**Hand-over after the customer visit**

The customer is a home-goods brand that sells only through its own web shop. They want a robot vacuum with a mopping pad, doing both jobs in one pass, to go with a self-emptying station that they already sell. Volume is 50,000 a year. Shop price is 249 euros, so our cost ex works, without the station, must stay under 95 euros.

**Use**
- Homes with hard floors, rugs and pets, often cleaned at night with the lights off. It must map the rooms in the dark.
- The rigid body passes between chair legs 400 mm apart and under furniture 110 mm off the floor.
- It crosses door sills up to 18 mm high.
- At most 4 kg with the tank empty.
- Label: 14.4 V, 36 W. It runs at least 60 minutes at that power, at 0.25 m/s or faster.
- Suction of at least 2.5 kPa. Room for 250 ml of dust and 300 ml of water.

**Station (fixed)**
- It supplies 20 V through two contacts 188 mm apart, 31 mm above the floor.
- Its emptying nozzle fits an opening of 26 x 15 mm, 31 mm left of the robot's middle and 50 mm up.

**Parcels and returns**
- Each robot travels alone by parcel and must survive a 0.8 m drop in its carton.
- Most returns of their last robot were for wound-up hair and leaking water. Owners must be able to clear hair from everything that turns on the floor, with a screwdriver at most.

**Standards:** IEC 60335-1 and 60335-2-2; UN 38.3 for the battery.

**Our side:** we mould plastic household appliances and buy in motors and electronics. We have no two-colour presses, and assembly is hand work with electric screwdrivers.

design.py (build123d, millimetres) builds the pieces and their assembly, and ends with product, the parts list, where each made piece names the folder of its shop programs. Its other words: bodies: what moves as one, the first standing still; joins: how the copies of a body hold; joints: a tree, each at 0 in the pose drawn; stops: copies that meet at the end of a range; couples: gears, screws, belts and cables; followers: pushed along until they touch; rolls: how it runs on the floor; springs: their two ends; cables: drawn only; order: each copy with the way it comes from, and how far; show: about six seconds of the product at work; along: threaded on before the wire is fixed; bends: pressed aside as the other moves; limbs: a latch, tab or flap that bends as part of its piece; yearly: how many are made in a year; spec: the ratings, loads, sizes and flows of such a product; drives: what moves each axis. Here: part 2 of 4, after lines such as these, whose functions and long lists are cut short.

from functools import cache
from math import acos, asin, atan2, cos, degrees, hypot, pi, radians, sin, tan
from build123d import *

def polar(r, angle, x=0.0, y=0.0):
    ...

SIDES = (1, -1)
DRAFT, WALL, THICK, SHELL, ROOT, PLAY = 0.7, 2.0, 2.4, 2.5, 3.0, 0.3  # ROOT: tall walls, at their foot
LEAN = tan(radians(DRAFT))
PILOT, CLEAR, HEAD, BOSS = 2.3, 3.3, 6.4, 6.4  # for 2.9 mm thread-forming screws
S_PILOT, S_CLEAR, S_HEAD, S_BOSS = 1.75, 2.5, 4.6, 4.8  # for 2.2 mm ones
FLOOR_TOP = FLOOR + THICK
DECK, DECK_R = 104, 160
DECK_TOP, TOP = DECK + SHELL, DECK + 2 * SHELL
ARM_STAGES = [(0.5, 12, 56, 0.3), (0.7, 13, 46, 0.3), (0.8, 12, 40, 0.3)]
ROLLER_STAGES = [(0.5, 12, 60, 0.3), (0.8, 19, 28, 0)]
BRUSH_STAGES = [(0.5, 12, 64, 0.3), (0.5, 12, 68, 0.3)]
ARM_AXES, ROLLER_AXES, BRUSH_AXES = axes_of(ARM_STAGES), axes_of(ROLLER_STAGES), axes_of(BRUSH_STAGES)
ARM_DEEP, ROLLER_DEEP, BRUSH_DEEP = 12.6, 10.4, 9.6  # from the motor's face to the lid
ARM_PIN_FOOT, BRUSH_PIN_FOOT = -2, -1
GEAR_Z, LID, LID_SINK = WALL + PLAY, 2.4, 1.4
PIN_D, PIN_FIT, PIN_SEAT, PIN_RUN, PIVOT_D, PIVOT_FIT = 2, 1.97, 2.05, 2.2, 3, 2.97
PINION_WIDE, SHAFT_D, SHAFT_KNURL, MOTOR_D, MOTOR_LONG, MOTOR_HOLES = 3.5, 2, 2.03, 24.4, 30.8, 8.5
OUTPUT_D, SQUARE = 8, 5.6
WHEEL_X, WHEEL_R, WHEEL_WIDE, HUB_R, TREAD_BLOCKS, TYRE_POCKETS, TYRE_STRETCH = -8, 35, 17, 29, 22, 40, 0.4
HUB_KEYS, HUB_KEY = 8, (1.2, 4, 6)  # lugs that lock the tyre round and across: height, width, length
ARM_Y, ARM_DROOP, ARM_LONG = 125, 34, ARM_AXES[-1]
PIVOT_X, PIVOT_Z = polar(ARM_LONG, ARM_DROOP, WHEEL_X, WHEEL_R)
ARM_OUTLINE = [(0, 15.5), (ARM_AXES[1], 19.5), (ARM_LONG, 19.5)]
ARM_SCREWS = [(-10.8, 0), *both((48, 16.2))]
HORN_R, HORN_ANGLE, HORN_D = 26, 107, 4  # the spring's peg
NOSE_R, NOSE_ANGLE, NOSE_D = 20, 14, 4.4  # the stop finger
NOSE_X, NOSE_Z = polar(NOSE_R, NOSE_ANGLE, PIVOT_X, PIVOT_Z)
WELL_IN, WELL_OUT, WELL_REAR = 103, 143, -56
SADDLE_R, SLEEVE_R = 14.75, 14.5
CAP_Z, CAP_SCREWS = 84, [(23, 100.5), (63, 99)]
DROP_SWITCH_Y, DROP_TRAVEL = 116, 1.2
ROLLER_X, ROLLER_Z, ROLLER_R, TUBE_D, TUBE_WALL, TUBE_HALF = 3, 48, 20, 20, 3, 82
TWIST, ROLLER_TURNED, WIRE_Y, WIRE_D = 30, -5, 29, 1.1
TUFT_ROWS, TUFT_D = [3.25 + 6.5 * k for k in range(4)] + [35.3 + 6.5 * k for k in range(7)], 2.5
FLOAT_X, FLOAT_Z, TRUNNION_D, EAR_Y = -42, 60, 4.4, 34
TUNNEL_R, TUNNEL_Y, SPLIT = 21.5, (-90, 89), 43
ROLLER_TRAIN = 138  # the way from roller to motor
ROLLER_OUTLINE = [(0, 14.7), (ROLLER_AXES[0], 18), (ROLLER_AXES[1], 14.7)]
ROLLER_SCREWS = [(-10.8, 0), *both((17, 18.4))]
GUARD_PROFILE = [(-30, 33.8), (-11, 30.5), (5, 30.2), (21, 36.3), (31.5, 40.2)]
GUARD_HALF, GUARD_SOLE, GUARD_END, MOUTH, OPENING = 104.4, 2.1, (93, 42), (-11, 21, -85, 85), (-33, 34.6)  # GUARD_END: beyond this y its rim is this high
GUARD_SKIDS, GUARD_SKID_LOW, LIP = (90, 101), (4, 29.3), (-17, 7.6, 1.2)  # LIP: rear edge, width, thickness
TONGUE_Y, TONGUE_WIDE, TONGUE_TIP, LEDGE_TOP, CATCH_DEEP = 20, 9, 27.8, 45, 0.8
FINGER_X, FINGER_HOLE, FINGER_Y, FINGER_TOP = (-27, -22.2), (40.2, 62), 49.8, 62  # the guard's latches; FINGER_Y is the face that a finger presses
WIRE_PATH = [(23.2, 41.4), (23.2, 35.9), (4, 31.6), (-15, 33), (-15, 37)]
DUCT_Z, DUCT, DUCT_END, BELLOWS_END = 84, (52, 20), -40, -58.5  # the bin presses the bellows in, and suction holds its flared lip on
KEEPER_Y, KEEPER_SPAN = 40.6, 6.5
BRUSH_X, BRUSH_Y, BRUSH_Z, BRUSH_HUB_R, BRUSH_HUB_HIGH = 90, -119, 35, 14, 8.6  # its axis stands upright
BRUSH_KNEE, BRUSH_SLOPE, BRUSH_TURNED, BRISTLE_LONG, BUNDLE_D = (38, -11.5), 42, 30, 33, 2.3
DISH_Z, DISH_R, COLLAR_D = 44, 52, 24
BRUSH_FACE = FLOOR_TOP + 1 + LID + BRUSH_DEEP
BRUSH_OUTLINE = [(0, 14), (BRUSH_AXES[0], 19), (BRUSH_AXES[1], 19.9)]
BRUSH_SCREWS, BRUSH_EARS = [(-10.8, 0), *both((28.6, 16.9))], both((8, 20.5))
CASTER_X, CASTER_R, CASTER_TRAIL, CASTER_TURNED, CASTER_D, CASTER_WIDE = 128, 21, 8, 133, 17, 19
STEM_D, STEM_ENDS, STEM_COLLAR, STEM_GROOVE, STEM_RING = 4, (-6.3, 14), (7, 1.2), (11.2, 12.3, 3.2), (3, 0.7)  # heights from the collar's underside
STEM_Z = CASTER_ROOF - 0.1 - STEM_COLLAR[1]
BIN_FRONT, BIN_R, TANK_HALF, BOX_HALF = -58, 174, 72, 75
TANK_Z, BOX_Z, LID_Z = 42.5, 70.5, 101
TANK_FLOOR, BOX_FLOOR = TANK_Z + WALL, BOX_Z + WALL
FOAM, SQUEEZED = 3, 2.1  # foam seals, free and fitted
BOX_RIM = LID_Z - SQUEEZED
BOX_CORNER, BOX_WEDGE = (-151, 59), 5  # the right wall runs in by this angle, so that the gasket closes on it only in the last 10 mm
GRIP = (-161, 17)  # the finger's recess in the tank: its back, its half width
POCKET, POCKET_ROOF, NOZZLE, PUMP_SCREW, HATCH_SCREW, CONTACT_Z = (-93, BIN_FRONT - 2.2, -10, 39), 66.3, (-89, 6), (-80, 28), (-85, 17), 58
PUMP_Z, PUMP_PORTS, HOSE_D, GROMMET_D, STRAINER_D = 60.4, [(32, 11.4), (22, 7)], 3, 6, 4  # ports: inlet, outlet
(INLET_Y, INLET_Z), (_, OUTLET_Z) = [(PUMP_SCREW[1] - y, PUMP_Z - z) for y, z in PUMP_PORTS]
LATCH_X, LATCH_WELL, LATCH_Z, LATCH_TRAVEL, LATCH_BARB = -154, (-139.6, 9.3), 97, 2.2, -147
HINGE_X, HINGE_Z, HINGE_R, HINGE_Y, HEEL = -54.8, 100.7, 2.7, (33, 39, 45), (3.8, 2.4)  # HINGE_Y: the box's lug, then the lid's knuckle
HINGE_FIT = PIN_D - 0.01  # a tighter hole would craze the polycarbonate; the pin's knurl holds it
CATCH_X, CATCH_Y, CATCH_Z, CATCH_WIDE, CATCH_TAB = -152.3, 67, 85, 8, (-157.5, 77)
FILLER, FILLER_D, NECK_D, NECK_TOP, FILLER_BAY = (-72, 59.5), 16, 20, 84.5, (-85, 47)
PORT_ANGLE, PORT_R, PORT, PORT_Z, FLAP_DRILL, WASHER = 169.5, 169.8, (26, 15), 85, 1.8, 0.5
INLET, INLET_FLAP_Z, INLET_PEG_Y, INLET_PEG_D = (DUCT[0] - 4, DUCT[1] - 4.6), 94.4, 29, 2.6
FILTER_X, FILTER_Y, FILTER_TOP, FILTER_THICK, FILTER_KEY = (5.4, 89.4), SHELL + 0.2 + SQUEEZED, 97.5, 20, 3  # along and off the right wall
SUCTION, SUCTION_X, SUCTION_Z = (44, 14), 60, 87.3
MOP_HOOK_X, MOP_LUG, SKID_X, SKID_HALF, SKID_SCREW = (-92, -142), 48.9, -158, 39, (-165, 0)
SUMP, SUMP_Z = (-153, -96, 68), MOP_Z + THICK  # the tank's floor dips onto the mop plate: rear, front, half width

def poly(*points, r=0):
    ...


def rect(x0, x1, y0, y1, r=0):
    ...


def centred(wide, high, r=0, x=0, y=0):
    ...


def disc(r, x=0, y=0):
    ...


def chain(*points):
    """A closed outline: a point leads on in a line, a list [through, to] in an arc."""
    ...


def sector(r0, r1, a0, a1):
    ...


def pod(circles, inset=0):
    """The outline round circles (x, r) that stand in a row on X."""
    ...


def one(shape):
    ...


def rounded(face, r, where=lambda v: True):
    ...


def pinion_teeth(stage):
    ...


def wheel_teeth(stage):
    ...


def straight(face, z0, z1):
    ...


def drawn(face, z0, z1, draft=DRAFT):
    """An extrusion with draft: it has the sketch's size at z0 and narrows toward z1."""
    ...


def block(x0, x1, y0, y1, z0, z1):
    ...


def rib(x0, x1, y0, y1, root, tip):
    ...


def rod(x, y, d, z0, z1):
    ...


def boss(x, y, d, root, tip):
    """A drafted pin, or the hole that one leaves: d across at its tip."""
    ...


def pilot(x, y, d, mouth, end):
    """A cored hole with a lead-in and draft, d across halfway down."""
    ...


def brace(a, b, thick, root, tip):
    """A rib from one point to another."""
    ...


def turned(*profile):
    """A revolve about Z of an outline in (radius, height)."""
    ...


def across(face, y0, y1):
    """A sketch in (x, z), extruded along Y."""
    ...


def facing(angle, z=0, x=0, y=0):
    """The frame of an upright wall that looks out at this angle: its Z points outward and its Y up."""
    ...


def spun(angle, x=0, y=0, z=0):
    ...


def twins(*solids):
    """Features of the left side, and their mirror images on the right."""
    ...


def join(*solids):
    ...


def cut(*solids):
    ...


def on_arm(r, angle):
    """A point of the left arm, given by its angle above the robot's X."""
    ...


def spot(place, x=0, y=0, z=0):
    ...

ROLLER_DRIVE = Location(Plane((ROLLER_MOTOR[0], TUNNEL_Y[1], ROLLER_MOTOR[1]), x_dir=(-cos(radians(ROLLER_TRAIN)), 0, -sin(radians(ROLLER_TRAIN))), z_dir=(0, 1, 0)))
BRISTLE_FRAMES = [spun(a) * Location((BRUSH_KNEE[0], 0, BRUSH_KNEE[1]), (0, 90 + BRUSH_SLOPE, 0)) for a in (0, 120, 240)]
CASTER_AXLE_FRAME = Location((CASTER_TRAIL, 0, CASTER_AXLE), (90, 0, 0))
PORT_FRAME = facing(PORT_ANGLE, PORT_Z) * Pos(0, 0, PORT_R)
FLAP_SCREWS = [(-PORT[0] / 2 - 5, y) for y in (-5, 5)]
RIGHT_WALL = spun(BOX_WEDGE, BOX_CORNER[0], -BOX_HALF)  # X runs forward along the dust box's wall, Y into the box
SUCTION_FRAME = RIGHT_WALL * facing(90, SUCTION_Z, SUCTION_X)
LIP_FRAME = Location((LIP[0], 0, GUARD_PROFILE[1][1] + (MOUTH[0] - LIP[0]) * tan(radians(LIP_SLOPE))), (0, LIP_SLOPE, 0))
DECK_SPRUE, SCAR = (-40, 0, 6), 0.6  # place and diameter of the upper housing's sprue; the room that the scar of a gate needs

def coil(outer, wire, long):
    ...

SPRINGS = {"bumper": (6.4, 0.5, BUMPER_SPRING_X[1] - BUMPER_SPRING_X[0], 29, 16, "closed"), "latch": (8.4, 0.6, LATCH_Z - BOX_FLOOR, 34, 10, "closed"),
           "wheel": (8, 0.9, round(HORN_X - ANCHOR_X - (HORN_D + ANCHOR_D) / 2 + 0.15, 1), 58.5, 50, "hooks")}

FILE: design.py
# The wheel spring is close wound, with a full loop at each end, and its free length is taken inside the loops.
# Its fitted length is the room between its two pegs: the loops reach round them and bear on their far sides
WHEEL_SPRING_TENSION = 3  # N, wound in


def make_bumper_spring():
    return coil(*SPRINGS["bumper"][:3])


def make_latch_spring():
    return coil(*SPRINGS["latch"][:3])


def make_wheel_spring():
    return coil(*SPRINGS["wheel"][:3])


# ======== Gearboxes. X runs from the motor's axis to the output, Z from the motor's face to the lid
# Teeth, pins and journals of all gearboxes get a plastics-safe PAO grease with PTFE before the lid goes on
GEAR_GATE, GATE_GROOVE = 2.5, 1.7  # radius at which a step gear's hub is gated; width of the groove that it runs over
SHAFT_GATE, GATE_PIT = 2, 1.5  # radius at which a shaft's square end is gated; diameter of the pit that it sits over


def gate_groove(x, face):
    """Room for the scar of a step gear's gate, round the land that its hub bears on."""
    return straight(one(disc(GEAR_GATE + GATE_GROOVE / 2, x) - disc(GEAR_GATE - GATE_GROOVE / 2, x)), face - SCAR, face + SCAR)


def gate_pits(floor):
    """Room for the scar of a shaft's gate in the floor of a square socket, whichever way round the shaft goes in."""
    return [rod(*polar(SHAFT_GATE, a), GATE_PIT, floor - SCAR, floor) for a in range(0, 360, 90)]


def gear_case(outline, deep, screws, pins, foot):
    """The features that all three cases share: tub, motor seat, screw bosses, and seats for the pins, which reach down to foot."""
    join(drawn(pod(outline), 0, deep))
    cut(drawn(pod(outline, WALL), deep + 1, WALL))
    join(*[boss(x, y, S_BOSS - 0.4, 0, deep) for x, y in screws], rib(1 - outline[0][1], screws[0][0], -1.6, 1.6, 0, deep),
         *[boss(x, 0, 5, 0, foot - 1.4) for x in pins if foot], *[rod(x, 0, 4, 1, GEAR_Z - 0.1) for x in pins])
    cut(rod(0, 0, 6.6, -1, 3), *[rod(0, s * MOTOR_HOLES, 3.2, -1, 3) for s in SIDES], *[rod(x, 0, PIN_SEAT, foot, 4) for x in pins])


def gear_lid(outline, deep, screws, pins, edge=1.2):
    with BuildPart() as lid:
        join(straight(pod(outline, 0.15), deep, deep + LID))
        fillet(lid.edges().group_by(Axis.Z)[-1], edge)
        join(*[rod(x, y, S_HEAD + 2, deep, deep + LID) for x, y in screws if y])
        cut(*[rod(x, y, S_CLEAR, 0, 20) for x, y in screws], *[rod(x, y, S_HEAD, deep + LID - LID_SINK, 20) for x, y in screws],
            *[rod(x, 0, PIN_SEAT, 0, deep + 1.6) for x in pins])
    return lid.part


def web(stage, z0, z1, hub, side):
    """The recess that leaves a gear wheel its rim, hub and a web of 1.8."""
    rim = stage[0] * (stage[2] / 2 - 1.25 - stage[3]) - 1.8
    return drawn(one(disc(rim) - disc(hub)), *((z1, z0 + 1.8) if side > 0 else (z0, z1 - 1.8)), 2)


def step_gear(first, wheel, second, pinion):
    """A wheel of one stage and the pinion of the next, each between two heights."""
    up = 1 if pinion[1] > wheel[1] else -1
    hub, ends = second[0] * (second[1] / 2 + 1 + second[3]) + 0.2, (min(*wheel, *pinion), max(*wheel, *pinion))
    with BuildPart() as gear:
        extrude(Pos(0, 0, wheel[0]) * wheel_teeth(first), wheel[1] - wheel[0], dir=(0, 0, 1))
        cut(web(first, *wheel, 3.2, -up))
        join(straight(pinion_teeth(second), *pinion))
        if hub > 7:
            cut(drawn(one(disc(hub - 3.6) - disc(2.7)), pinion[0], pinion[1] - 1))
        cut(rod(0, 0, PIN_RUN, ends[0] - 1, ends[1] + 1))
    return gear.part


def make_motor_pinion():
    """It is pressed on while an anvil backs the tail of the motor's shaft."""
    with BuildPart() as pinion:
        extrude(pinion_teeth(ARM_STAGES[0]), PINION_WIDE, dir=(0, 0, 1))
        Hole(SHAFT_D / 2)
    return pinion.part


# ======== Wheel modules
def arm_case(side):
    horn, nose = on_arm(HORN_R, HORN_ANGLE), on_arm(NOSE_R, NOSE_ANGLE)
    sleeve_end, shoulder = WELL_IN - 0.7 - ARM_Y, WELL_IN + THICK + 0.2 - ARM_Y
    finger = spun(degrees(atan2(nose[1], nose[0]))) * pod([(14, 1.7), (NOSE_R, NOSE_D / 2 + 0.15)])
    with BuildPart() as case:
        join(straight(horn_lug(), 0, WALL), straight(finger, 0, WALL))
        join(boss(0, 0, 2 * SLEEVE_R + 1.5, 0, shoulder))
        gear_case(ARM_OUTLINE, ARM_DEEP, ARM_SCREWS, ARM_AXES[:2], ARM_PIN_FOOT)
        join(boss(0, 0, 2 * SLEEVE_R - 0.05, shoulder, sleeve_end), drawn(finger, 0, shoulder + 1), boss(*horn, HORN_D, 1, ARM_DEEP),
             rod(*horn, HORN_D - 1, ARM_DEEP, ARM_DEEP + WALL), boss(ARM_LONG, 0, OUTPUT_D + 4, 0, -7))
        cut(boss(0, 0, MOTOR_D + 0.3, sleeve_end - 1, 0), pilot(ARM_LONG, 0, OUTPUT_D + 0.15, WALL, -7.1), *[pilot(x, y, S_PILOT, ARM_DEEP, 5) for x, y in ARM_SCREWS],
            gate_groove(ARM_AXES[0], GEAR_Z - 0.1))
        if side < 0:
            mirror(about=Plane.XZ, mode=Mode.REPLACE)
    return case.part


def horn_lug():
    return spun(180 + ARM_DROOP - HORN_ANGLE) * pod([(8, 6), (HORN_R, 3.6)])


def arm_lid(side):
    with BuildPart() as lid:
        join(gear_lid(ARM_OUTLINE, ARM_DEEP, ARM_SCREWS, ARM_AXES[:2], 2), straight(horn_lug(), ARM_DEEP, ARM_DEEP + WALL), boss(0, 0, 7, ARM_DEEP, ARM_DEEP - 2.2),
             boss(ARM_LONG, 0, 7.5, ARM_DEEP, 9))
        cut(rod(0, 0, PIVOT_D + 0.2, ARM_DEEP - 3, 20), rod(ARM_LONG, 0, 5.25, 0, ARM_DEEP + 0.6), gate_groove(ARM_AXES[1], ARM_DEEP),
            rod(*on_arm(HORN_R, HORN_ANGLE), HORN_D - 0.85, 0, 20))  # the last holds the spring's peg
        if side < 0:
            mirror(about=Plane.XZ, mode=Mode.REPLACE)
    return lid.part


def make_left_arm_case():
    return arm_case(1)


def make_right_arm_case():
    return arm_case(-1)


def make_left_arm_lid():
    return arm_lid(1)


def make_right_arm_lid():
    return arm_lid(-1)


def make_first_gear():
    return step_gear(ARM_STAGES[0], (GEAR_Z, 5.3), ARM_STAGES[1], (5.3, ARM_DEEP - 0.2))


def make_second_gear():
    return step_gear(ARM_STAGES[1], (8.4, ARM_DEEP - 0.2), ARM_STAGES[2], (GEAR_Z, 8.4))


HUB_SEAT = -13  # where the wheel's hub bears on the end of its shaft


def make_wheel_gear():
    """The last gear, with the wheel's shaft."""
    with BuildPart() as gear:
        extrude(Pos(0, 0, GEAR_Z) * wheel_teeth(ARM_STAGES[2]), 5.4, dir=(0, 0, 1))
        cut(web(ARM_STAGES[2], GEAR_Z, GEAR_Z + 5.4, 4, 1))
        join(boss(0, 0, OUTPUT_D - 0.22, GEAR_Z, -7.3), drawn(centred(SQUARE, SQUARE, 0.6), -7.3, HUB_SEAT), rod(0, 0, 7, 7, 8.8), boss(0, 0, 4.9, 8, ARM_DEEP + 0.2))
        cut(pilot(0, 0, PILOT, HUB_SEAT, -3), boss(0, 0, 2.6, ARM_DEEP + 1, -1.5))
    return gear.part


WHEEL_MIDDLE = -1 - WHEEL_WIDE / 2


def hub_keys():
    high, wide, long = HUB_KEY
    return [spun((k + 0.5) * 360 / HUB_KEYS) * block(HUB_R - 1, HUB_R + high, -wide / 2, wide / 2, -long / 2, long / 2) for k in range(HUB_KEYS)]


def make_wheel_hub():
    inner, outer = WHEEL_MIDDLE - WHEEL_WIDE / 2, WHEEL_MIDDLE + WHEEL_WIDE / 2
    with BuildPart() as hub:
        join(*[boss(0, 0, 2 * HUB_R, WHEEL_MIDDLE, end) for end in (inner, outer)], *[Pos(0, 0, WHEEL_MIDDLE) * key for key in hub_keys()])
        cut(boss(0, 0, 2 * HUB_R - 4.4, 0, inner + THICK), straight(one(disc(HUB_R - 2.4) - disc(HUB_R - 3.6)), inner - 1, inner + 0.5))
        join(boss(0, 0, 10.6, inner + 1, -7.4), *[spun(a) * rib(4, HUB_R - 1, -0.8, 0.8, inner + 1, -7.6) for a in range(0, 360, 60)])
        cut(drawn(centred(SQUARE + 0.15, SQUARE + 0.15, 0.5), -7, HUB_SEAT), boss(0, 0, HEAD - 0.4, inner - 1, HUB_SEAT - WALL), rod(0, 0, CLEAR, inner, 0),
            *gate_pits(HUB_SEAT))
    return hub.part


def make_tyre():
    half, step, bore = WHEEL_WIDE / 2, 360 / TREAD_BLOCKS, HUB_R - TYRE_STRETCH
    with BuildPart() as tyre:
        join(turned((bore, 0), (bore + 0.15, -half), (WHEEL_R - 2.1, -half), (WHEEL_R - 1.9, 0), (WHEEL_R - 2.1, half), (bore + 0.15, half)))
        for side in SIDES:  # two staggered rows of blocks
            lug = drawn(sector(WHEEL_R - 2.6, WHEEL_R, -0.29 * step, 0.29 * step), 0, side * half)
            join(*[spun((k + (side < 0) / 2) * step) * lug for k in range(TREAD_BLOCKS)])
        cut(*[rod(*polar(HUB_R + 2, k * 360 / TYRE_POCKETS), 2.2, side * (half - 2), side * (half + 1)) for side in SIDES for k in range(TYRE_POCKETS)], *hub_keys())
    return tyre.part


DROP_TOP = NOSE_Z + NOSE_D / 2  # the finger's top while the wheel hangs
DROP_SCREW = (NOSE_X - 9.5, DROP_SWITCH_Y)


def pivot_cap(side):
    """It closes the saddle over the arm's sleeve, stops the hanging arm and carries the wheel-drop switch."""
    with BuildPart() as cap:
        extrude(Pos(0, 0, CAP_Z) * poly((18, 96), (68, 94), (68, 121), (44, 121), (36, 107), (18, 105), r=3), THICK, dir=(0, 0, 1))
        join(rib(PIVOT_X - 12, PIVOT_X + 12, WELL_IN, WELL_IN + THICK, CAP_Z, PIVOT_Z + 8), rib(NOSE_X - 1.4, NOSE_X + 1.4, 106.8, 111.5, CAP_Z, DROP_TOP),
             boss(*DROP_SCREW, S_BOSS, CAP_Z + 1, CAP_Z + 6),
             brace((57.5, 95.5), (57.5, 120), 1.8, CAP_Z + 1, CAP_Z + 7), brace((28, 101), (57.5, 105), 1.8, CAP_Z + 1, CAP_Z + 6.5))
        cut(across(disc(SADDLE_R, PIVOT_X, PIVOT_Z), 100, 106), *[rod(x, y, CLEAR, CAP_Z - 1, CAP_Z + 4) for x, y in CAP_SCREWS],
            pilot(*DROP_SCREW, S_PILOT, CAP_Z, CAP_Z + 6.1))
        if side < 0:
            mirror(about=Plane.XZ, mode=Mode.REPLACE)
    return cap.part


def make_left_pivot_cap():
    return pivot_cap(1)


def make_right_pivot_cap():
    return pivot_cap(-1)


# ======== Caster: X is the way that its roller trails
CASTER_LOW, CASTER_RIM, CASTER_TOP = 34.3, 48, 51.5


def dome(inset, low):
    rings = [(4.5, 16, low), (2.4, 18.3, 40.5 + inset / 2), (0.95, 19.9, 44.5), (0, CASTER_R, CASTER_RIM), (0, CASTER_R + 0.1, CASTER_TOP + inset)]
    wires = [Wire.make_circle(r - inset, Plane((x, 0, z), x_dir=(-1, 0, 0))) for x, r, z in rings]
    return Solid.make_loft(wires[:4]) + Solid.make_loft(wires[3:], ruled=True)


def make_caster_body():
    wide, long = CASTER_WIDE + 0.8, CASTER_D + 1.4
    with BuildPart() as body:
        join(dome(0, CASTER_LOW))
        cut(dome(WALL, CASTER_LOW + WALL) - drawn(rect(CASTER_TRAIL - long / 2 - WALL, 30, -wide / 2 - 2.2, wide / 2 + 2.2, 3), CASTER_LOW - 1, 60))
        join(boss(0, 0, 8.4, CASTER_TOP - 1.5, STEM_Z) & rib(-3, 6, -6, 6, CASTER_TOP - 2, 62))
        cut(drawn(centred(long, wide, 3.5, CASTER_TRAIL), CASTER_LOW - 1, CASTER_TOP - WALL), rod(0, 0, STEM_D - 0.08, CASTER_TOP + 0.5, 70),
            CASTER_AXLE_FRAME * rod(0, 0, PIN_FIT, -30, 30), straight(centred(4, wide + 7.6, 1, CASTER_TRAIL), CASTER_LOW - 1, CASTER_LOW + 0.8))  # notches at the axle
    return body.part


def make_caster_roller():
    r, half = CASTER_D / 2, CASTER_WIDE / 2
    mouth = PIN_RUN / 2 + LEAN * half
    with BuildPart() as roller:
        join(turned((PIN_RUN / 2, 0), (mouth, -half), (r - 2.3, -half), [(r - 0.65, -half / 2), (r, 0)], [(r - 0.65, half / 2), (r - 2.3, half)], (mouth, half)))
        cut(*[drawn(one(disc(r - 3.4) - disc(2.9)), s * half, s * 1) for s in SIDES])
    return roller.part


PIVOT_PIN = (PIVOT_D, 10, 5.4, 1, (-5, -0.6))  # shank, length, head, its height, the knurl's ends under the head


def pin_profile(d, long, head, high, _):
    return [(0, -long), (d / 2 - 0.3, -long), (d / 2, -long + 0.4), (d / 2, 0), (head / 2, 0), (head / 2, high - 0.3), (head / 2 - 0.3, high), (0, high)]


def stem_profile():
    (low, high), (collar, thick), r = STEM_ENDS, STEM_COLLAR, STEM_D / 2
    return [(0, low), (r - 0.3, low), (r, low + 0.4), (r, 0), (collar / 2, 0), (collar / 2, thick), (r, thick), (r, high - 0.5), (r - 0.4, high), (0, high)]


def make_caster_stem():
    """Pressed into the caster as far as its collar, which bears the chassis. A rubber ring in its groove keeps it in the sleeve, and lets go at a firm pull."""
    with BuildPart() as stem:
        join(turned(*stem_profile()))
        cut(straight(one(disc(STEM_D) - disc(STEM_GROOVE[2] / 2)), *STEM_GROOVE[:2]))
    return stem.part


def make_pivot_pin():
    """The outer pivot of a wheel arm; it is drawn by its head to change the module."""
    with BuildPart() as pin:
        join(turned(*pin_profile(*PIVOT_PIN)))
    return pin.part


# ======== Side brush
def make_brush_gear_case():
    with BuildPart() as case:
        join(*[straight(Pos(x, y) * spun(90 if y < 0 else -90) * pod([(0, 3.2), (6, 4)]), 0, WALL) for x, y in BRUSH_EARS])
        gear_case(BRUSH_OUTLINE, BRUSH_DEEP, BRUSH_SCREWS, BRUSH_AXES[:1], BRUSH_PIN_FOOT)
        join(boss(BRUSH_AXES[1], 0, 6.6, 1, 5.4))
        cut(pilot(BRUSH_AXES[1], 0, 4.6, 5.4, 1), *[pilot(x, y, S_PILOT, BRUSH_DEEP, WALL) for x, y in BRUSH_SCREWS], *[rod(x, y, S_CLEAR, -1, 3) for x, y in BRUSH_EARS],
            gate_groove(BRUSH_AXES[0], GEAR_Z - 0.1))
    return case.part


BRUSH_SHOULDER = BRUSH_FACE - BRUSH_Z - BRUSH_HUB_HIGH  # the hub's top, in the gearbox's frame


def make_brush_gear_lid():
    x, face, end = BRUSH_AXES[1], BRUSH_DEEP + LID, BRUSH_SHOULDER - 0.5
    with BuildPart() as lid:
        join(gear_lid(BRUSH_OUTLINE, BRUSH_DEEP, BRUSH_SCREWS, BRUSH_AXES[:1]), boss(x, 0, COLLAR_D - 0.3, face - 1, end))
        fillet(lid.edges().sort_by(Axis.Z)[-1], 1)
        cut(drawn(one(disc(COLLAR_D / 2 - WALL, x) - disc(OUTPUT_D / 2 + 1.9, x)), end, face), pilot(x, 0, OUTPUT_D + 0.1, BRUSH_DEEP, end + 0.1))
    return lid.part


def make_brush_step_gear():
    return step_gear(BRUSH_STAGES[0], (GEAR_Z, 5.3), BRUSH_STAGES[1], (5.3, BRUSH_DEEP - 0.2))


def make_brush_shaft_gear():
    with BuildPart() as gear:
        extrude(Pos(0, 0, 5.8) * wheel_teeth(BRUSH_STAGES[1]), 3.3, dir=(0, 0, 1))
        cut(web(BRUSH_STAGES[1], 5.8, 9.1, 4, -1))
        join(boss(0, 0, 4.3, 6, 1.15), rod(0, 0, 10, 8, BRUSH_DEEP - 0.2), boss(0, 0, OUTPUT_D - 0.35, 9, BRUSH_SHOULDER),
             spun(-90 - BRUSH_TURNED) * drawn(centred(SQUARE - 0.1, SQUARE - 0.1, 0.6), BRUSH_SHOULDER, BRUSH_SHOULDER + 5))
        cut(pilot(0, 0, PILOT, BRUSH_SHOULDER + 5, BRUSH_SHOULDER - 4), boss(0, 0, 2, 0, BRUSH_SHOULDER - 5.5))
    return gear.part


def brush_arm_line(offset, start, beyond=0):
    """The line of a brush arm in (radius, height), offset above its middle: level at the hub, then bending down."""
    level, radius, slope = 4.5, 16, radians(BRUSH_SLOPE)
    corner = BRUSH_KNEE[0] - (level - BRUSH_KNEE[1]) / tan(slope)
    centre = (corner - radius * tan(slope / 2), level - radius)
    on = lambda a: polar(radius + offset, 90 - a, *centre)
    return [(start, level + offset), on(0), [on(BRUSH_SLOPE / 2), on(BRUSH_SLOPE)], polar(beyond, -BRUSH_SLOPE, *polar(offset, 90 - BRUSH_SLOPE, *BRUSH_KNEE))]


def brush_core_blank():
    return drawn(centred(12, 12, 3), BRUSH_HUB_HIGH, 0)


def make_brush_core():
    """The hard middle of the side brush, which takes the square drive and the screw."""
    with BuildPart() as core:
        join(brush_core_blank())
        cut(drawn(centred(SQUARE, SQUARE, 0.5), BRUSH_HUB_HIGH, BRUSH_HUB_HIGH - 5), rod(0, 0, CLEAR, -1, 9), rod(0, 0, HEAD, -1, WALL), *gate_pits(BRUSH_HUB_HIGH - 5))
    return core.part


def make_side_brush():
    """Soft, 60 Shore A: its arms hang as moulded, and bend up on the floor."""
    r, over, under = BRUSH_HUB_R, brush_arm_line(1.9, 9), brush_arm_line(-1.9, 9)
    with BuildPart() as brush:
        join(turned((0, 0), (r - 5, 0), [(r - 1.7, 1.3), (r, 4.5)], [(r - 0.6, 6.9), (r - 2, BRUSH_HUB_HIGH)], (0, BRUSH_HUB_HIGH)))
        arm = across(chain(*over, under[3], under[2][1], [under[2][0], under[1]], under[0]), -5, 5) & drawn(poly((8, -4.3), (45, -2.5), (45, 2.5), (8, 4.3)), -15, 10)
        join(*[spun(a) * arm for a in (0, 120, 240)])
        cut(drawn(one(disc(r - 3.4) - disc(8.6)), BRUSH_HUB_HIGH, 3), brush_core_blank(), *[place * rod(0, 0, BUNDLE_D, -7, 1) for place in BRISTLE_FRAMES])
    return brush.part


# ======== Roller module
def make_roller_gear_case():
    with BuildPart() as case:
        gear_case(ROLLER_OUTLINE, ROLLER_DEEP, ROLLER_SCREWS, ROLLER_AXES[:1], 0)
        join(*[boss(x, y, S_BOSS + 0.4, 0, ROLLER_DEEP) for x, y in ROLLER_SCREWS[1:]])
        cut(rod(ROLLER_AXES[1], 0, 11.25, -1, 3), pilot(*ROLLER_SCREWS[0], S_PILOT, ROLLER_DEEP, 3),
            *[pilot(x, y, S_CLEAR, ROLLER_DEEP, -0.1) for x, y in ROLLER_SCREWS[1:]])
    return case.part


def make_roller_gear_lid():
    with BuildPart() as lid:
        join(gear_lid(ROLLER_OUTLINE, ROLLER_DEEP, ROLLER_SCREWS, ROLLER_AXES[:1]))
        cut(rod(ROLLER_AXES[1], 0, 4.2, 0, 20), gate_groove(ROLLER_AXES[0], ROLLER_DEEP))
    return lid.part


def make_roller_step_gear():
    return step_gear(ROLLER_STAGES[0], (7.1, ROLLER_DEEP - 0.2), ROLLER_STAGES[1], (GEAR_Z, 7.1))


def make_roller_socket_gear():
    with BuildPart() as gear:
        extrude(Pos(0, 0, GEAR_Z) * wheel_teeth(ROLLER_STAGES[1]), 4, dir=(0, 0, 1))
        cut(web(ROLLER_STAGES[1], GEAR_Z, GEAR_Z + 4, 3, 1))
        join(boss(0, 0, 10.85, GEAR_Z, -3.7), boss(0, 0, 5.4, 6, ROLLER_DEEP - 0.2), rod(0, 0, 4, 9, ROLLER_DEEP + 2))
        cut(spun(ROLLER_TURNED - 180 + ROLLER_TRAIN) * drawn(centred(SQUARE + 0.4, SQUARE + 0.4, 0.5), -4, 1.6), rod(0, 0, 1.8, 3.2, 20))
    return gear.part


def arch(r, low):
    return chain((ROLLER_X - r - 0.2, low), (ROLLER_X + r + 0.2, low), (ROLLER_X + r, ROLLER_Z), [(ROLLER_X, ROLLER_Z + r), (ROLLER_X - r, ROLLER_Z)])


EAR_EDGE = [(-22, SPLIT), (-31, 56), (-46, 56.5)]  # undersides of the pivot ears and of the lugs that rest on the chassis
LUG_EDGE, LUG_Y = [(27.5, SPLIT), (29.5, FLOOR_TOP), (40, FLOOR_TOP)], 68
DUCT_ROOT = -19.5


def duct_bore():
    return facing(180, DUCT_Z) * drawn(centred(DUCT[0] - 4, DUCT[1] - 4, 3), -DUCT_END + 1, 16)


def cap_slot():
    return rib(ROLLER_X - 6.3, ROLLER_X + 6.3, TUNNEL_Y[0] - 4, TUNNEL_Y[0] + 1, SPLIT - 1, ROLLER_Z + 6.1)


def socket_slot():
    slot = chain((ROLLER_X - 6.3, SPLIT - 1), (ROLLER_X + 6.3, SPLIT - 1), (ROLLER_X + 6.2, ROLLER_Z), [(ROLLER_X, ROLLER_Z + 6.2), (ROLLER_X - 6.2, ROLLER_Z)])
    return across(slot, TUNNEL_Y[1] - 5.3, TUNNEL_Y[1] + 1)


def end_plate_holes():
    return [ROLLER_DRIVE * rod(x, y, S_PILOT, -5.3, 1) for x, y in ROLLER_SCREWS[1:]]


def make_roller_housing():
    (right, left), hood = TUNNEL_Y, DUCT_Z + DUCT[1] / 2 + 1
    upright = lambda y0, y1: rib(-70, 70, y0, y1, SPLIT - 1, 110)
    with BuildPart() as housing:
        join(across(arch(TUNNEL_R + 2.2, SPLIT), right - 5, left) & upright(right - 2.6, 120),
             across(poly((-28, SPLIT), (26, SPLIT), (24, 55), (6, 79.5), (-8, 79.5), (-10.5, 68), (-16, 60.5), (-27.5, 55)), left - 5, left) & upright(left - 4.2, 120),
             across(poly((-20.7, ROLLER_Z), (16, ROLLER_Z), (15.8, 65.5), (-14, hood), (-20.1, hood)), -30, 30) & upright(-29.3, 29.3),
             facing(180, DUCT_Z) * drawn(centred(*DUCT, 5), -DUCT_ROOT, -DUCT_END))
        join(*twins(across(poly((-19, SPLIT), *EAR_EDGE, (-45.5, 64), (-13, 64), (-18, 55)), EAR_Y - 2, EAR_Y + 4) & upright(EAR_Y - 0.4, EAR_Y + 3.2),
                    across(disc(TRUNNION_D / 2, FLOAT_X, FLOAT_Z), EAR_Y + 1, KEEPER_Y + 3.5),
                    across(poly((25, SPLIT), *LUG_EDGE, (39.7, 58), (21, 62), (24.5, 52)), LUG_Y - 2, LUG_Y + 2) & upright(LUG_Y - 1.4, LUG_Y + 1.4),
                    block(25, TONGUE_TIP + 1.6, TONGUE_Y - 6, TONGUE_Y + 6, SPLIT, LEDGE_TOP),  # the guard's ledges, the rear ones with a gusset
                    block(FINGER_X[0] - 0.4, -19, FINGER_Y + 0.4, FINGER_Y + 7, SPLIT, LEDGE_TOP),
                    across(poly((FINGER_X[0], SPLIT + 1), (-19.5, SPLIT + 1), (-19.5, 52), (FINGER_X[0] + 0.1, LEDGE_TOP + 0.5)), FINGER_Y + 2, FINGER_Y + 6)
                    & upright(FINGER_Y + 2.6, FINGER_Y + 4.4)))
        for x, _, z in [spot(ROLLER_DRIVE, *p) for p in ROLLER_SCREWS[1:]]:  # pads for the gearbox's screws
            join(rib(x - 2.8, x + 3.6, left - 6.7, left - 3, SPLIT if z < ROLLER_Z else ROLLER_Z + TUNNEL_R - 3, z + 2.8))
        cut(across(arch(TUNNEL_R, SPLIT - 1), right - 1, left) & upright(right - 0.2, left - 3.6),
            across(poly((-18.4, ROLLER_Z - 1), (14, ROLLER_Z - 1), (13.8, 64.3), (-14.8, hood - THICK), (-17.8, hood - THICK)), -30, 30) & upright(-27, 27))
        cut(duct_bore(), cap_slot(), socket_slot(), *end_plate_holes())
    return housing.part


def make_roller_keeper():
    with BuildPart() as keeper:
        with BuildSketch():
            SlotCenterToCenter(2 * KEEPER_SPAN, 5.6)
            with GridLocations(2 * KEEPER_SPAN, 0, 2, 1):
                Circle(S_CLEAR / 2, mode=Mode.SUBTRACT)
        extrude(amount=WALL)
    return keeper.part


# Along the duct from its end, outside the duct's section: a sleeve, three folds and a flared lip
BELLOWS, BELLOWS_SKIN = [(-5, 0.7), *[(0.8 + 2.5 * k, 0.7 + 3 * (k % 2)) for k in range(7)], (DUCT_END - BELLOWS_END, 3.7)], 1


def bellows_skin(inset, more=0):
    rows = [(z + more * ((k == len(BELLOWS) - 1) - (k == 0)), g - inset) for k, (z, g) in enumerate(BELLOWS)]
    return Solid.make_loft([(Pos(0, 0, z) * centred(DUCT[0] - 0.7 + 2 * g, DUCT[1] - 0.7 + 2 * g, 4.65 + g)).outer_wire() for z, g in rows], ruled=True)


def make_bellows():
    """Its folds are 0.65 thick, so that the housing floats by little more than its weight."""
    with BuildPart() as bellows:
        join(bellows_skin(0))
        cut(bellows_skin(BELLOWS_SKIN, 0.01))
    return bellows.part


def guard_skin(lift, top=SPLIT):
    """All that lies above the guard's underside, lifted."""
    line = [(x, z + lift) for x, z in GUARD_PROFILE]
    return across(poly((line[0][0] - 3, line[0][1]), *line, (line[-1][0] + 3, line[-1][1]), (line[-1][0] + 3, top + 9), (line[0][0] - 3, top + 9)), -110, 110)


def guard_outline(inset):
    rear, front, half = GUARD_PROFILE[0][0] + inset, GUARD_PROFILE[-1][0] - inset, GUARD_HALF - inset
    return poly((rear, -half), (17 - inset / 2, -half), (front, -78 + inset / 3), (front, 78 - inset / 3), (17 - inset / 2, half), (rear, half))


FINGER_FOOT = 32.4


def finger_latch():
    """A stiff post, a bridge and a hanging leg, whose foot a finger presses inward; its barb lies square on the housing's ledge. Only the foot shows."""
    post, face, catch, under = FINGER_HOLE[0], FINGER_Y, LEDGE_TOP + 0.1, FINGER_TOP - THICK
    barb = face + 0.4 + CATCH_DEEP
    outline = poly((post - 2.8, SPLIT - 1), (post + 0.1, SPLIT - 1), (post + 0.35, under), (face - 1.7, under), (face - 1.35, FINGER_FOOT), (face, FINGER_FOOT),
                   (face + 0.15, catch), (barb, catch), (barb, catch + 0.5), (face + 0.15, catch + 3.5), (face, FINGER_TOP), (post - 2.55, FINGER_TOP))
    return spun(90) * across(outline, 15, 35) & (rib(*FINGER_X, 30, 60, SPLIT, FINGER_TOP + 1) + rib(*FINGER_X, 30, 60, SPLIT, 30))


def guard_windows():
    """The finger holes, and the rooms through which steel reaches the undersides of barbs and tongues."""
    x0, x1 = FINGER_X[0] - 1.1, FINGER_X[1] + 1
    return twins(rib(x0, x1, *FINGER_HOLE, 31, SPLIT), rib(TONGUE_TIP - 0.7, 30, TONGUE_Y - TONGUE_WIDE / 2 - 0.7, TONGUE_Y + TONGUE_WIDE / 2 + 0.7, 31, LEDGE_TOP + 0.1))


def guard_rebates():
    """For the floor lip, and for the tails of the wires."""
    slot = block(WIRE_PATH[-1][0], MOUTH[0] + 1, WIRE_Y - 0.7, WIRE_Y + 0.7, 30, WIRE_PATH[-2][1] + 1.3)
    return [LIP_FRAME * block(-0.1, LIP[1], MOUTH[2], MOUTH[3], -1, LIP[2]), *twins(slot)]

def make_roller_guard():
    """Its front tongues hook over the housing's ledges; it then swings up until both latches click."""
    (right, left), (rear, _), (front, _), (low_x, low) = TUNNEL_Y, GUARD_PROFILE[0], GUARD_PROFILE[-1], GUARD_SKID_LOW
    wall, post = TUNNEL_R + 0.2, FINGER_HOLE[0]
    with BuildPart() as guard:
        join(drawn(guard_outline(0), SPLIT, 29) & guard_skin(0))
        cut(drawn(guard_outline(1.8), SPLIT + 1, 29) & guard_skin(GUARD_SOLE))
        cut(*twins(rib(rear - 2, rear + 3, post - 1, FINGER_HOLE[1] + 1, SPLIT + 1, 30) & guard_skin(GUARD_SOLE), block(-40, 40, GUARD_END[0], 110, GUARD_END[1], SPLIT)))
        # Four walls close the chamber against the housing; the right one carries the bearing cap, and a rib keeps the roller in its socket
        walls = drawn(one(rect(ROLLER_X - wall - 2.3, ROLLER_X + wall + 2.3, right - 2.6, left - 0.3) - rect(ROLLER_X - wall, ROLLER_X + wall, right - 0.2, left - 2.7)),
                      30, SPLIT)
        inside = [walls & drawn(guard_outline(0.9), SPLIT + 1, 29), rib(ROLLER_X - 4, ROLLER_X + 4, -98.9, -97.1, 30, ROLLER_Z - 2),
                  *twins(rib(rear + 1, ROLLER_X - wall - 1, post - 2.95, post + 1, 31, SPLIT))]
        join(*[s & guard_skin(1) for s in inside], LIP_FRAME * block(-2, LIP[1], MOUTH[2] - 1, MOUTH[3] + 1, 1.5, GUARD_SOLE + 1))
        cut(straight(rect(*MOUTH), 29, SPLIT), across(disc(ROLLER_R + 0.5, ROLLER_X, ROLLER_Z), *MOUTH[2:]),
            *[block(ROLLER_X - 6.3, ROLLER_X + 6.3, y - 4, y + 4, ROLLER_Z - 6.1, SPLIT + 1) for y in TUNNEL_Y])
        # Skids at the ends; bosses of the wires, with a ramp ahead of each
        skid = chain(GUARD_PROFILE[1], (low_x - 2, low + 0.1), [(low_x, low), (low_x + 3, low + 0.7)], GUARD_PROFILE[3], (low_x, low + 2), (MOUTH[0], low + 2))
        (nose, knee), tail = WIRE_PATH[1], WIRE_PATH[-1][0]
        ramp = poly((nose + 1, knee - 0.8), (nose + 2.5, knee - 0.8), (front - 1.5, 40), (nose + 0.9, 38.5))
        join(*twins(*[across(skid, y - 1.5, y + 1.5) & drawn(guard_outline(0.5), SPLIT, 29) for y in GUARD_SKIDS], across(ramp, WIRE_Y - 2, WIRE_Y + 2),
                    boss(tail, WIRE_Y, 3.4, 33.3, WIRE_PATH[-1][1] + 0.3), boss(nose, WIRE_Y, 3.6, 38.5, WIRE_PATH[0][1] + 0.2)))
        # Tongues, latches, and the studs beside them that set the guard on the housing
        tongue = poly((front - 1.8, SPLIT - 1), (front - 0.1, SPLIT - 1), (front - 0.1, SPLIT), (front - 0.2, LEDGE_TOP + 2.2), (TONGUE_TIP + 0.6, LEDGE_TOP + 2.2),
                      (TONGUE_TIP, LEDGE_TOP + 1.2), (TONGUE_TIP, LEDGE_TOP + 0.1), (front - 1.8, LEDGE_TOP + 0.1))
        join(*twins(across(tongue, 0, 40) & rib(20, 40, TONGUE_Y - TONGUE_WIDE / 2, TONGUE_Y + TONGUE_WIDE / 2, SPLIT - 1, 50),
                    rib(FINGER_X[1] - 1, ROLLER_X - wall - 2.4, post - 2.8, post, SPLIT - 1, SPLIT + 3)))
        cut(*guard_windows(), *guard_rebates(), *twins(*[rod(x, WIRE_Y, WIRE_D + 0.06, 30, 44) for x in (nose, tail)]))
        join(*twins(finger_latch()))
    return guard.part


def make_floor_lip():
    """A rubber strip in a rebate behind the mouth; its free edge seals on the floor."""
    with BuildPart() as lip:
        extrude(rect(0, LIP[1], MOUTH[2] + 0.2, MOUTH[3] - 0.2), LIP[2], dir=(0, 0, 1))
    return lip.part


WIRE_BEND = 1.2


def make_guard_wire():
    with BuildPart() as wire:
        with BuildLine(Plane.XZ) as path:
            FilletPolyline(*WIRE_PATH, radius=WIRE_BEND)
        with BuildSketch(Plane((WIRE_PATH[0][0], 0, WIRE_PATH[0][1]))):
            Circle(WIRE_D / 2)
        sweep(path=path.line)
    return wire.part


def twist(z):
    """How far a row is turned at z along the roller: a V that feeds the middle."""
    return TWIST * (2 * abs(z) / TUBE_HALF - 1)


TUFT_FRAMES = [spun(twist(z) + row, z=side * z) * Location((0, 0, 0), (0, 90, 0)) for row in (90, 270) for z in TUFT_ROWS for side in SIDES]
BLADE_STATIONS = [(-80, -64, -48, -WIRE_Y - 2), (-WIRE_Y + 2, -13, 0, 13, WIRE_Y - 2), (WIRE_Y + 2, 48, 64, 80)]


def make_roller_tube():
    with BuildPart() as tube:
        Cylinder(TUBE_D / 2, 2 * TUBE_HALF)
        Hole(TUBE_D / 2 - TUBE_WALL)
        cut(*[place * rod(0, 0, TUFT_D, 5, 12) for place in TUFT_FRAMES])
    return tube.part


def make_roller_blades():
    """Two rubber blades, moulded on the tube; they are parted where the guard's wires pass."""
    root = TUBE_D / 2 - 0.6  # it spreads to the mould's middle plane, so that no steel reaches round the tube
    section = lambda z: poly(polar(root, min(-8, -twist(z))), (ROLLER_R - 0.1, -0.6), (ROLLER_R - 0.1, 0.6), polar(root, max(8, -twist(z))))
    with BuildPart() as blades:
        join(*[rod(0, 0, TUBE_D + 3, side * (WIRE_Y - 3), side * (WIRE_Y + 3)) for side in SIDES])
        join(*[Solid.make_loft([(spun(twist(z) + row, z=z) * section(z)).outer_wire() for z in run], ruled=True) for row in (0, 180) for run in BLADE_STATIONS])
        cut(spun(90) * rod(0, 0, TUBE_D, -TUBE_HALF, TUBE_HALF))
    return blades.part


def end_plug():
    """The flange and the spigot that is cemented into the tube, which lies below z = 0."""
    r = TUBE_D / 2 - TUBE_WALL - 0.03
    return turned((0, WALL), (12, WALL), (12, 0), (r, 0), (r - 0.06, -4.6), (r - 0.4, -5), (r - 1.7, -5), (r - 1.8, 0), (0, 0))


def make_drive_plug():
    with BuildPart() as plug:
        join(end_plug(), drawn(centred(SQUARE + 0.1, SQUARE + 0.1, 0.6), 1, 8))
        cut(boss(0, 0, 2.4, -1, 6.5))
    return plug.part


def make_idle_plug():
    with BuildPart() as plug:
        join(end_plug(), boss(0, 0, 6.6, 1, -4), boss(0, 0, 6.4, 1, 4.2), rod(0, 0, 4.9, 3, 5))
        cut(rod(0, 0, PIVOT_FIT, -5, 6))
    return plug.part


def make_bearing_cap():
    """It stays on the roller, and is changed with it."""
    with BuildPart() as cap:
        join(drawn(centred(12.1, 12.1, 2), 0, 10))
        cut(rod(0, 0, 6.95, -1, 3), rod(0, 0, 5.6, 2, 3.8), drawn(centred(8.2, 8.2, 1), 11, 5.4))
    return cap.part


# ======== Dust box, water tank and mop
def bin_outline(half, inset=0):
    face = one(disc(BIN_R - inset) & rect(-200, BIN_FRONT - inset, -half + inset, half - inset))
    return rounded(face, max(5 - inset * 0.8, 1))


def tank_outline(inset):
    """The tank, with the recess in which a finger draws the bin out."""
    face = one(bin_outline(TANK_HALF, inset) - rect(-200, GRIP[0] + inset, -GRIP[1] - inset, GRIP[1] + inset, 2 + inset))
    return rounded(face, max(3.5 - inset, 1), lambda v: abs(abs(v.Y) - GRIP[1] - inset) < 0.01 and v.X < GRIP[0] - 3)


def sump(inset):
    x0, x1, half = SUMP
    return rect(x0 + inset, x1 - inset, -half + inset, half - inset, 5 - inset)


def pocket_room(grow=0):
    x0, x1, y0, y1 = POCKET
    return rect(x0 - grow, x1 + min(grow, 1.2), y0 - grow, y1 + grow, 1 + grow)


def contact_slot():
    return rib(BIN_FRONT - 4, BIN_FRONT + 1, -7.3, 7.3, TANK_Z, POCKET_ROOF)


def grommet_hole():
    return facing(0, INLET_Z, 0, INLET_Y) * rod(0, 0, GROMMET_D, POCKET[0] - WALL - 0.5, POCKET[0] + 1)


def tank_body():
    """The pump's pocket is moulded in one with it and opens downward, so the rim is the only seam."""
    floor, (x0, _, y0, y1) = TANK_FLOOR, POCKET
    with BuildPart() as tank:
        join(drawn(tank_outline(0), TANK_Z, BOX_Z), drawn(bin_outline(TANK_HALF), TANK_Z, floor), drawn(sump(0), TANK_Z, SUMP_Z))
        cut(drawn(tank_outline(SHELL), BOX_Z + 1, floor), drawn(sump(WALL), floor, SUMP_Z + WALL))
        join(drawn(pocket_room(WALL), TANK_Z, POCKET_ROOF + WALL), boss(*SKID_SCREW, S_BOSS, floor, floor + 6),
             *twins(*[rib(x - 6.1, x + 6.1, TANK_HALF - 1, TANK_HALF + 1.3, TANK_Z, MOP_LUG) for x in MOP_HOOK_X],
                    *[rib(x + s * 4.4, x + s * 6, TANK_HALF - 1, TANK_HALF + 1.2, MOP_LUG, MOP_LUG + 2.6) for x in MOP_HOOK_X for s in SIDES]))
        cut(drawn(pocket_room(), TANK_Z, POCKET_ROOF), contact_slot())
        # Bosses of pump and hatch, and four ribs on which the hatch lies
        join(boss(*PUMP_SCREW, S_BOSS, POCKET_ROOF + 1, PUMP_Z), boss(*HATCH_SCREW, S_BOSS - 0.4, POCKET_ROOF + 1, floor + WALL),
             *[rib(x - 0.9, x + 0.9, y - 1.4, y + 1.7, POCKET_ROOF + 1, floor) for x in (x0 + 12, x0 + 28) for y in (y0, y1 - 0.3)])
        cut(pilot(*PUMP_SCREW, S_PILOT, PUMP_Z, POCKET_ROOF), pilot(*HATCH_SCREW, S_PILOT, floor + WALL, floor + 14), pilot(*SKID_SCREW, S_PILOT, TANK_Z, floor + 4.6),
            grommet_hole())
    return tank.part


def water_tank_blank():
    """As moulded: all round its rim stands an energy director, 0.5 high and of 60 degrees, which melts into the ultrasonic weld."""
    with BuildPart() as tank:
        join(tank_body(), drawn(one(tank_outline(1) - tank_outline(1.8)), BOX_Z, BOX_Z + 0.5, 30))
    return tank.part


def make_water_tank():
    """350 ml; the dust box is welded on as its roof, and the melt leaves a fine bead under the seam."""
    with BuildPart() as tank:
        join(tank_body(), straight(one(tank_outline(0) - tank_outline(1)), BOX_Z - 0.6, BOX_Z))
    return tank.part


def make_pump_hatch():
    """One screw opens the pump's pocket. The pump's outlet tube ends in a hole above the mop, and two more holes drain the pocket."""
    with BuildPart() as hatch:
        join(straight(pocket_room(-0.25), TANK_Z, TANK_FLOOR), block(POCKET[1] - 1, BIN_FRONT - 0.1, -7, 7, TANK_Z, TANK_FLOOR),
             boss(*HATCH_SCREW, S_HEAD + 3, TANK_FLOOR, TANK_FLOOR + WALL))
        cut(rod(*HATCH_SCREW, S_HEAD, TANK_Z, TANK_FLOOR + 0.2), rod(*HATCH_SCREW, S_CLEAR, TANK_Z, TANK_FLOOR + 3), rod(*NOZZLE, HOSE_D, TANK_Z, TANK_FLOOR),
            *[rod(NOZZLE[0], y, 2, TANK_Z, TANK_FLOOR) for y in (POCKET[2] + 4, POCKET[3] - 4)])
    return hatch.part


def make_tube_grommet():
    """It seals the strainer in the pocket's wall; z = 0 is the wall's dry face."""
    r, bore = GROMMET_D / 2 + 0.1, STRAINER_D / 2 - 0.15
    with BuildPart() as grommet:
        join(turned((bore, 1.4), (r + 1, 1.4), (r + 1, 0), (r, 0), (r, -WALL), (r + 0.3, -WALL), (r - 0.3, -WALL - 1.6), (bore, -WALL - 1.6)))
    return grommet.part


def box_outline(inset):
    """The dust box's walls: a flat for the emptying port, a step for each of the lid's catches, a bay for the filler and the slanting right side."""
    (step_x, step_y), (bay_x, bay_y) = BOX_CORNER, FILLER_BAY
    away = [spun(PORT_ANGLE) * rect(PORT_R - inset, 190, -45, 45), RIGHT_WALL * rect(-20, 120, -30, inset), rect(bay_x - inset, 0, bay_y - inset, 90),
            *[rect(-200, step_x + inset, side * (step_y - inset), side * 90) for side in SIDES]]
    face = one((disc(BIN_R - inset) & rect(-200, BIN_FRONT - inset, -90, BOX_HALF - inset)) - away)
    return rounded(face, max(3.5 - inset, 1))


def box_windows():
    """Inlet, suction window and emptying port, each drawn square to the robot."""
    return [facing(0, DUCT_Z) * drawn(centred(*INLET, 3), BIN_FRONT + 1, BIN_FRONT - 3.4),
            facing(90, SUCTION_Z, *spot(SUCTION_FRAME)[:2]) * drawn(centred(*SUCTION, 2), -3, 5.4),
            facing(180, PORT_Z, *spot(PORT_FRAME)[:2]) * drawn(centred(*PORT, 4), 5, -7)]


def catch_pockets():
    return twins(facing(180, CATCH_Z - 2, 0, CATCH_Y) * block(-CATCH_WIDE / 2 - 0.4, CATCH_WIDE / 2 + 0.4, -2, 2, -BOX_CORNER[0] - 0.2, 190))


def hinge_bore(d):
    return across(disc(d / 2, HINGE_X, HINGE_Z), -220, 220)


LUG_UNDERSIDE = [(BIN_FRONT, BOX_Z), (BIN_FRONT + 0.25, 93), polar(HINGE_R, -40, HINGE_X, HINGE_Z)]


def lug_width():
    return rib(-70, -40, HINGE_Y[0] - 0.3, HINGE_Y[1] + 0.2, BOX_Z, TOP)


def latch_well(grow):
    return rect(-180, LATCH_WELL[0] + grow, -LATCH_WELL[1] - grow, LATCH_WELL[1] + grow)


def dust_room(inset):
    """The dust box's rim, less inset from its outside."""
    return one(box_outline(inset) - latch_well(inset - 0.3))


def filter_rib(y):
    """It has a lead-in, and presses the filter onto its seal; in the wall's frame, from x = 0 on."""
    side = poly((y, BOX_FLOOR), (y + 4.5, BOX_FLOOR), (y + 4.3, FILTER_TOP - 3), (y + 2.6, FILTER_TOP - 3), (y + 0.2, FILTER_TOP - 8))
    return spun(90) * across(side, -12, 2)


def dust_box_blank():
    floor, (x0, x1), dirty = BOX_FLOOR, FILTER_X, FILTER_Y + FILTER_THICK
    with BuildPart() as box:
        join(drawn(box_outline(0), BOX_Z, BOX_RIM), drawn(bin_outline(BOX_HALF), BOX_Z, floor))
        cut(drawn(box_outline(SHELL), BOX_RIM + 1, floor))
        # The latch's well, the filler's neck and the pad for the port flap's screws
        join(drawn(one((latch_well(2.2) - latch_well(0)) & box_outline(1)), floor, BOX_RIM), boss(LATCH_X, 0, 5.6, floor, LATCH_Z + WALL),
             boss(*FILLER, NECK_D, floor, NECK_TOP),
             *[rib(x - 1, x + 1, -LATCH_WELL[1] - 1, LATCH_WELL[1] + 1, floor, LATCH_Z - 14 - LATCH_TRAVEL) for x in (-164, -145)],
             spun(PORT_ANGLE) * rib(PORT_R - 4.5, PORT_R - 1, FLAP_SCREWS[0][0] - 2.6, FLAP_SCREWS[0][0] + 2.6, floor, PORT_Z + 9))
        # Underneath: the tongue that locates the box on the tank for welding, and the lip of the finger's recess
        tongue = tank_outline(SHELL + 0.1) - tank_outline(SHELL + 1.6)
        join(straight(one(tongue - rect(POCKET[0], 0, POCKET[2] - 3, POCKET[3] + 3)), BOX_Z - 2, BOX_Z),
             straight(one((disc(BIN_R) - disc(BIN_R - WALL)) & rect(-200, 0, -GRIP[1] + 1, GRIP[1] - 1)), BOX_Z - 3, BOX_Z))
        # Ribs that hold the filter, one of them in its notch; posts of the inlet flap; the lid's lugs and the pads for its catches
        join(*[RIGHT_WALL * Pos(x) * (filter_rib(dirty) & rib(0, 1.9, 0, 40, floor, LID_Z)) for x in (x0 + 4, x0 + 42)],
             RIGHT_WALL * Pos(x1 - FILTER_KEY + 0.2) * (filter_rib(dirty - FILTER_KEY) & rib(0, 7, 0, dirty - 0.4, floor, LID_Z)),
             RIGHT_WALL * rib(2, x0 - 0.1, FILTER_Y + 5, FILTER_Y + 6.9, floor, FILTER_TOP - 8))
        lug = chain((BIN_FRONT - 1.5, BOX_Z), *LUG_UNDERSIDE, [(HINGE_X, HINGE_Z + HINGE_R), (HINGE_X - HINGE_R, HINGE_Z)], (HINGE_X - HINGE_R - 0.1, BOX_RIM),
                    (BIN_FRONT - 1.5, BOX_RIM))
        pad = poly((BOX_CORNER[0] + 1, floor), (CATCH_X + 0.05, floor), (CATCH_X + 0.25, CATCH_Z + 1.5), (BOX_CORNER[0] + 1, CATCH_Z + 7))
        join(*twins(rib(BIN_FRONT - 7.2, BIN_FRONT - 1, INLET_PEG_Y - 2.2, INLET_PEG_Y + 2.2, floor, INLET_FLAP_Z),
                    boss(BIN_FRONT - 5, INLET_PEG_Y, INLET_PEG_D, INLET_FLAP_Z, FILTER_TOP - 0.3),
                    across(lug, 30, 42) & lug_width(),
                    across(pad, 55, 75) & rib(-160, -140, CATCH_Y - CATCH_WIDE / 2 - 2, CATCH_Y + CATCH_WIDE / 2 + 2, floor, TOP)))
        cut(drawn(dust_room(SHELL - 0.7), BOX_RIM + 0.01, BOX_RIM - 1.3, 30))  # it narrows the rim to a bead for the seal
        cut(*box_windows(), *catch_pockets(), hinge_bore(HINGE_FIT), boss(*FILLER, FILLER_D - 0.5, NECK_TOP + 1, BOX_Z - 1),
            pilot(LATCH_X, 0, PILOT, LATCH_Z + WALL, LATCH_Z - 9), boss(LATCH_X, 0, 2.6, BOX_Z - 1, LATCH_Z - 10.5))
    return box.part


def make_dust_box():
    """About 350 ml, of which the filter takes a tenth; the holes for the port flap's screws are drilled."""
    with BuildPart() as box:
        join(dust_box_blank())
        cut(*[PORT_FRAME * rod(x, y, FLAP_DRILL, -6, 1) for x, y in FLAP_SCREWS])
    return box.part


def lid_catch():
    """An arm with a square barb, and below that a tab that a fingertip lifts."""
    x, catch, (tab_x, tab_z), barb = CATCH_X, CATCH_Z - 0.1, CATCH_TAB, CATCH_X + 0.25 + CATCH_DEEP
    side = poly((x - 1.6, LID_Z + THICK), (x + 0.1, LID_Z + THICK), (x + 0.1, catch), (barb, catch), (barb, catch - 0.6), (x - 0.3, catch - 3), (tab_x + 1.6, tab_z),
                (tab_x, tab_z), (tab_x, tab_z + 0.6), (x - 1.8, catch - 2.5))
    return across(side, 55, 80) & catch_width()


def catch_width():
    return rib(-170, -140, CATCH_Y - CATCH_WIDE / 2 - 0.2, CATCH_Y + CATCH_WIDE / 2 + 0.2, LID_Z + THICK, CATCH_TAB[1] - 1)


def catch_window():
    """The steel that forms the barb's upper face comes down through this."""
    return rib(CATCH_X - 0.22, BOX_CORNER[0] + 0.3, CATCH_Y - CATCH_WIDE / 2 - 0.7, CATCH_Y + CATCH_WIDE / 2 + 0.7, LID_Z + THICK, CATCH_Z - 0.1)


def make_bin_lid():
    """Hinged at the front, with two catches at the rear. A lip stiffens it, and holds down filter and inlet flap."""
    top, (heel_x, heel_z) = LID_Z + THICK, HEEL
    knuckle = chain((BIN_FRONT - 2, top), (BIN_FRONT - 2, LID_Z), (HINGE_X - HINGE_R, LID_Z), [polar(HINGE_R, 220, HINGE_X, HINGE_Z), (HINGE_X, HINGE_Z - HINGE_R)],
                    (HINGE_X + heel_x, HINGE_Z - heel_z), (HINGE_X + heel_x + 0.05, LID_Z), (HINGE_X + heel_x, top))
    with BuildPart() as lid:
        extrude(Pos(0, 0, LID_Z) * box_outline(0.35), THICK, dir=(0, 0, 1))
        join(*twins(block(CATCH_X - 1.6, BOX_CORNER[0] + 4, BOX_CORNER[1] - 2, BOX_HALF - 1.2, LID_Z, top), across(knuckle, HINGE_Y[1] + PLAY, HINGE_Y[2])),
             drawn(one(dust_room(3.9) - dust_room(5.6)), LID_Z, LID_Z - 6))
        cut(RIGHT_WALL * block(-20, 100, 0, FILTER_Y + FILTER_THICK + 1, BOX_Z, FILTER_TOP), block(BIN_FRONT - 9, BIN_FRONT, -60, INLET_PEG_Y + 5, BOX_Z, FILTER_TOP))
        join(*twins(lid_catch()))
        cut(straight(latch_well(0.2), LID_Z - 1, DECK), hinge_bore(PIN_RUN), *twins(catch_window()))
    return lid.part


def foam_seal(outer, inner):
    with BuildPart() as seal:
        extrude(one(outer - inner), FOAM, dir=(0, 0, 1))
    return seal.part


def make_lid_seal():
    """The catches squeeze it onto the dust box's rim."""
    return foam_seal(rounded(dust_room(0.5), 1.5, lambda v: abs(v.Y) < LATCH_WELL[1] + 1 and v.X < LATCH_X), dust_room(3.8))


def make_filter_seal():
    wide, high = FILTER_X[1] - FILTER_X[0] - 1, FILTER_TOP - BOX_FLOOR - 0.4
    return foam_seal(centred(wide, high, 2), centred(wide - 6.2, high - 6.2, 1))


def make_inlet_flap():
    """A thin leaf on a bar, which two pegs grip. The air lifts it; without air it lies on the inlet and keeps the dirt in. x = 0 is the wall."""
    (wide, high), bar = INLET, FILTER_TOP - INLET_FLAP_Z
    with BuildPart() as flap:
        join(straight(rect(-4.6, 0, -INLET_PEG_Y - 3, INLET_PEG_Y + 3, 0.5), 0, bar), block(-0.9, 0, -wide / 2 - 1.6, wide / 2 + 1.6, DUCT_Z - high / 2 - 1.8 - INLET_FLAP_Z, 0))
        cut(*[rod(-2.35, side * INLET_PEG_Y, INLET_PEG_D - 0.2, -1, bar + 1) for side in SIDES])
    return flap.part


def make_bin_latch():
    """Pressed down, it lets the bin go."""
    rear, front, half, top = -PORT_R + 2.3, LATCH_WELL[0] - 0.2, LATCH_WELL[1] - 0.2, LATCH_Z + WALL
    with BuildPart() as latch:
        join(drawn(rect(rear, front, -half, half, 1), LATCH_Z - 14, top), drawn(rect(rear + 0.4, -DECK_R - 1, -half + 0.4, half - 0.4, 2), top, TOP - 1),
             across(poly((LATCH_BARB - 0.1, top), (LATCH_BARB + 3.6, top), (LATCH_BARB + 3.5, DECK - 1), (LATCH_BARB + 0.7, DECK + 1.7), (LATCH_BARB, DECK + 1.7)), -7,
                    7) & rib(-160, -130, -6, 6, top, TOP))
        cut(drawn(rect(rear + 1.8, front - 1.8, -half + 1.8, half - 1.8, 1), LATCH_Z - 15, LATCH_Z),
            drawn(rect(rear + 2.2, -DECK_R - 2.8, -half + 2.2, half - 2.2, 0.8), LATCH_Z - 1, TOP - 3), rod(LATCH_X, 0, 5.95, LATCH_Z - 1, top + 1))
    return latch.part
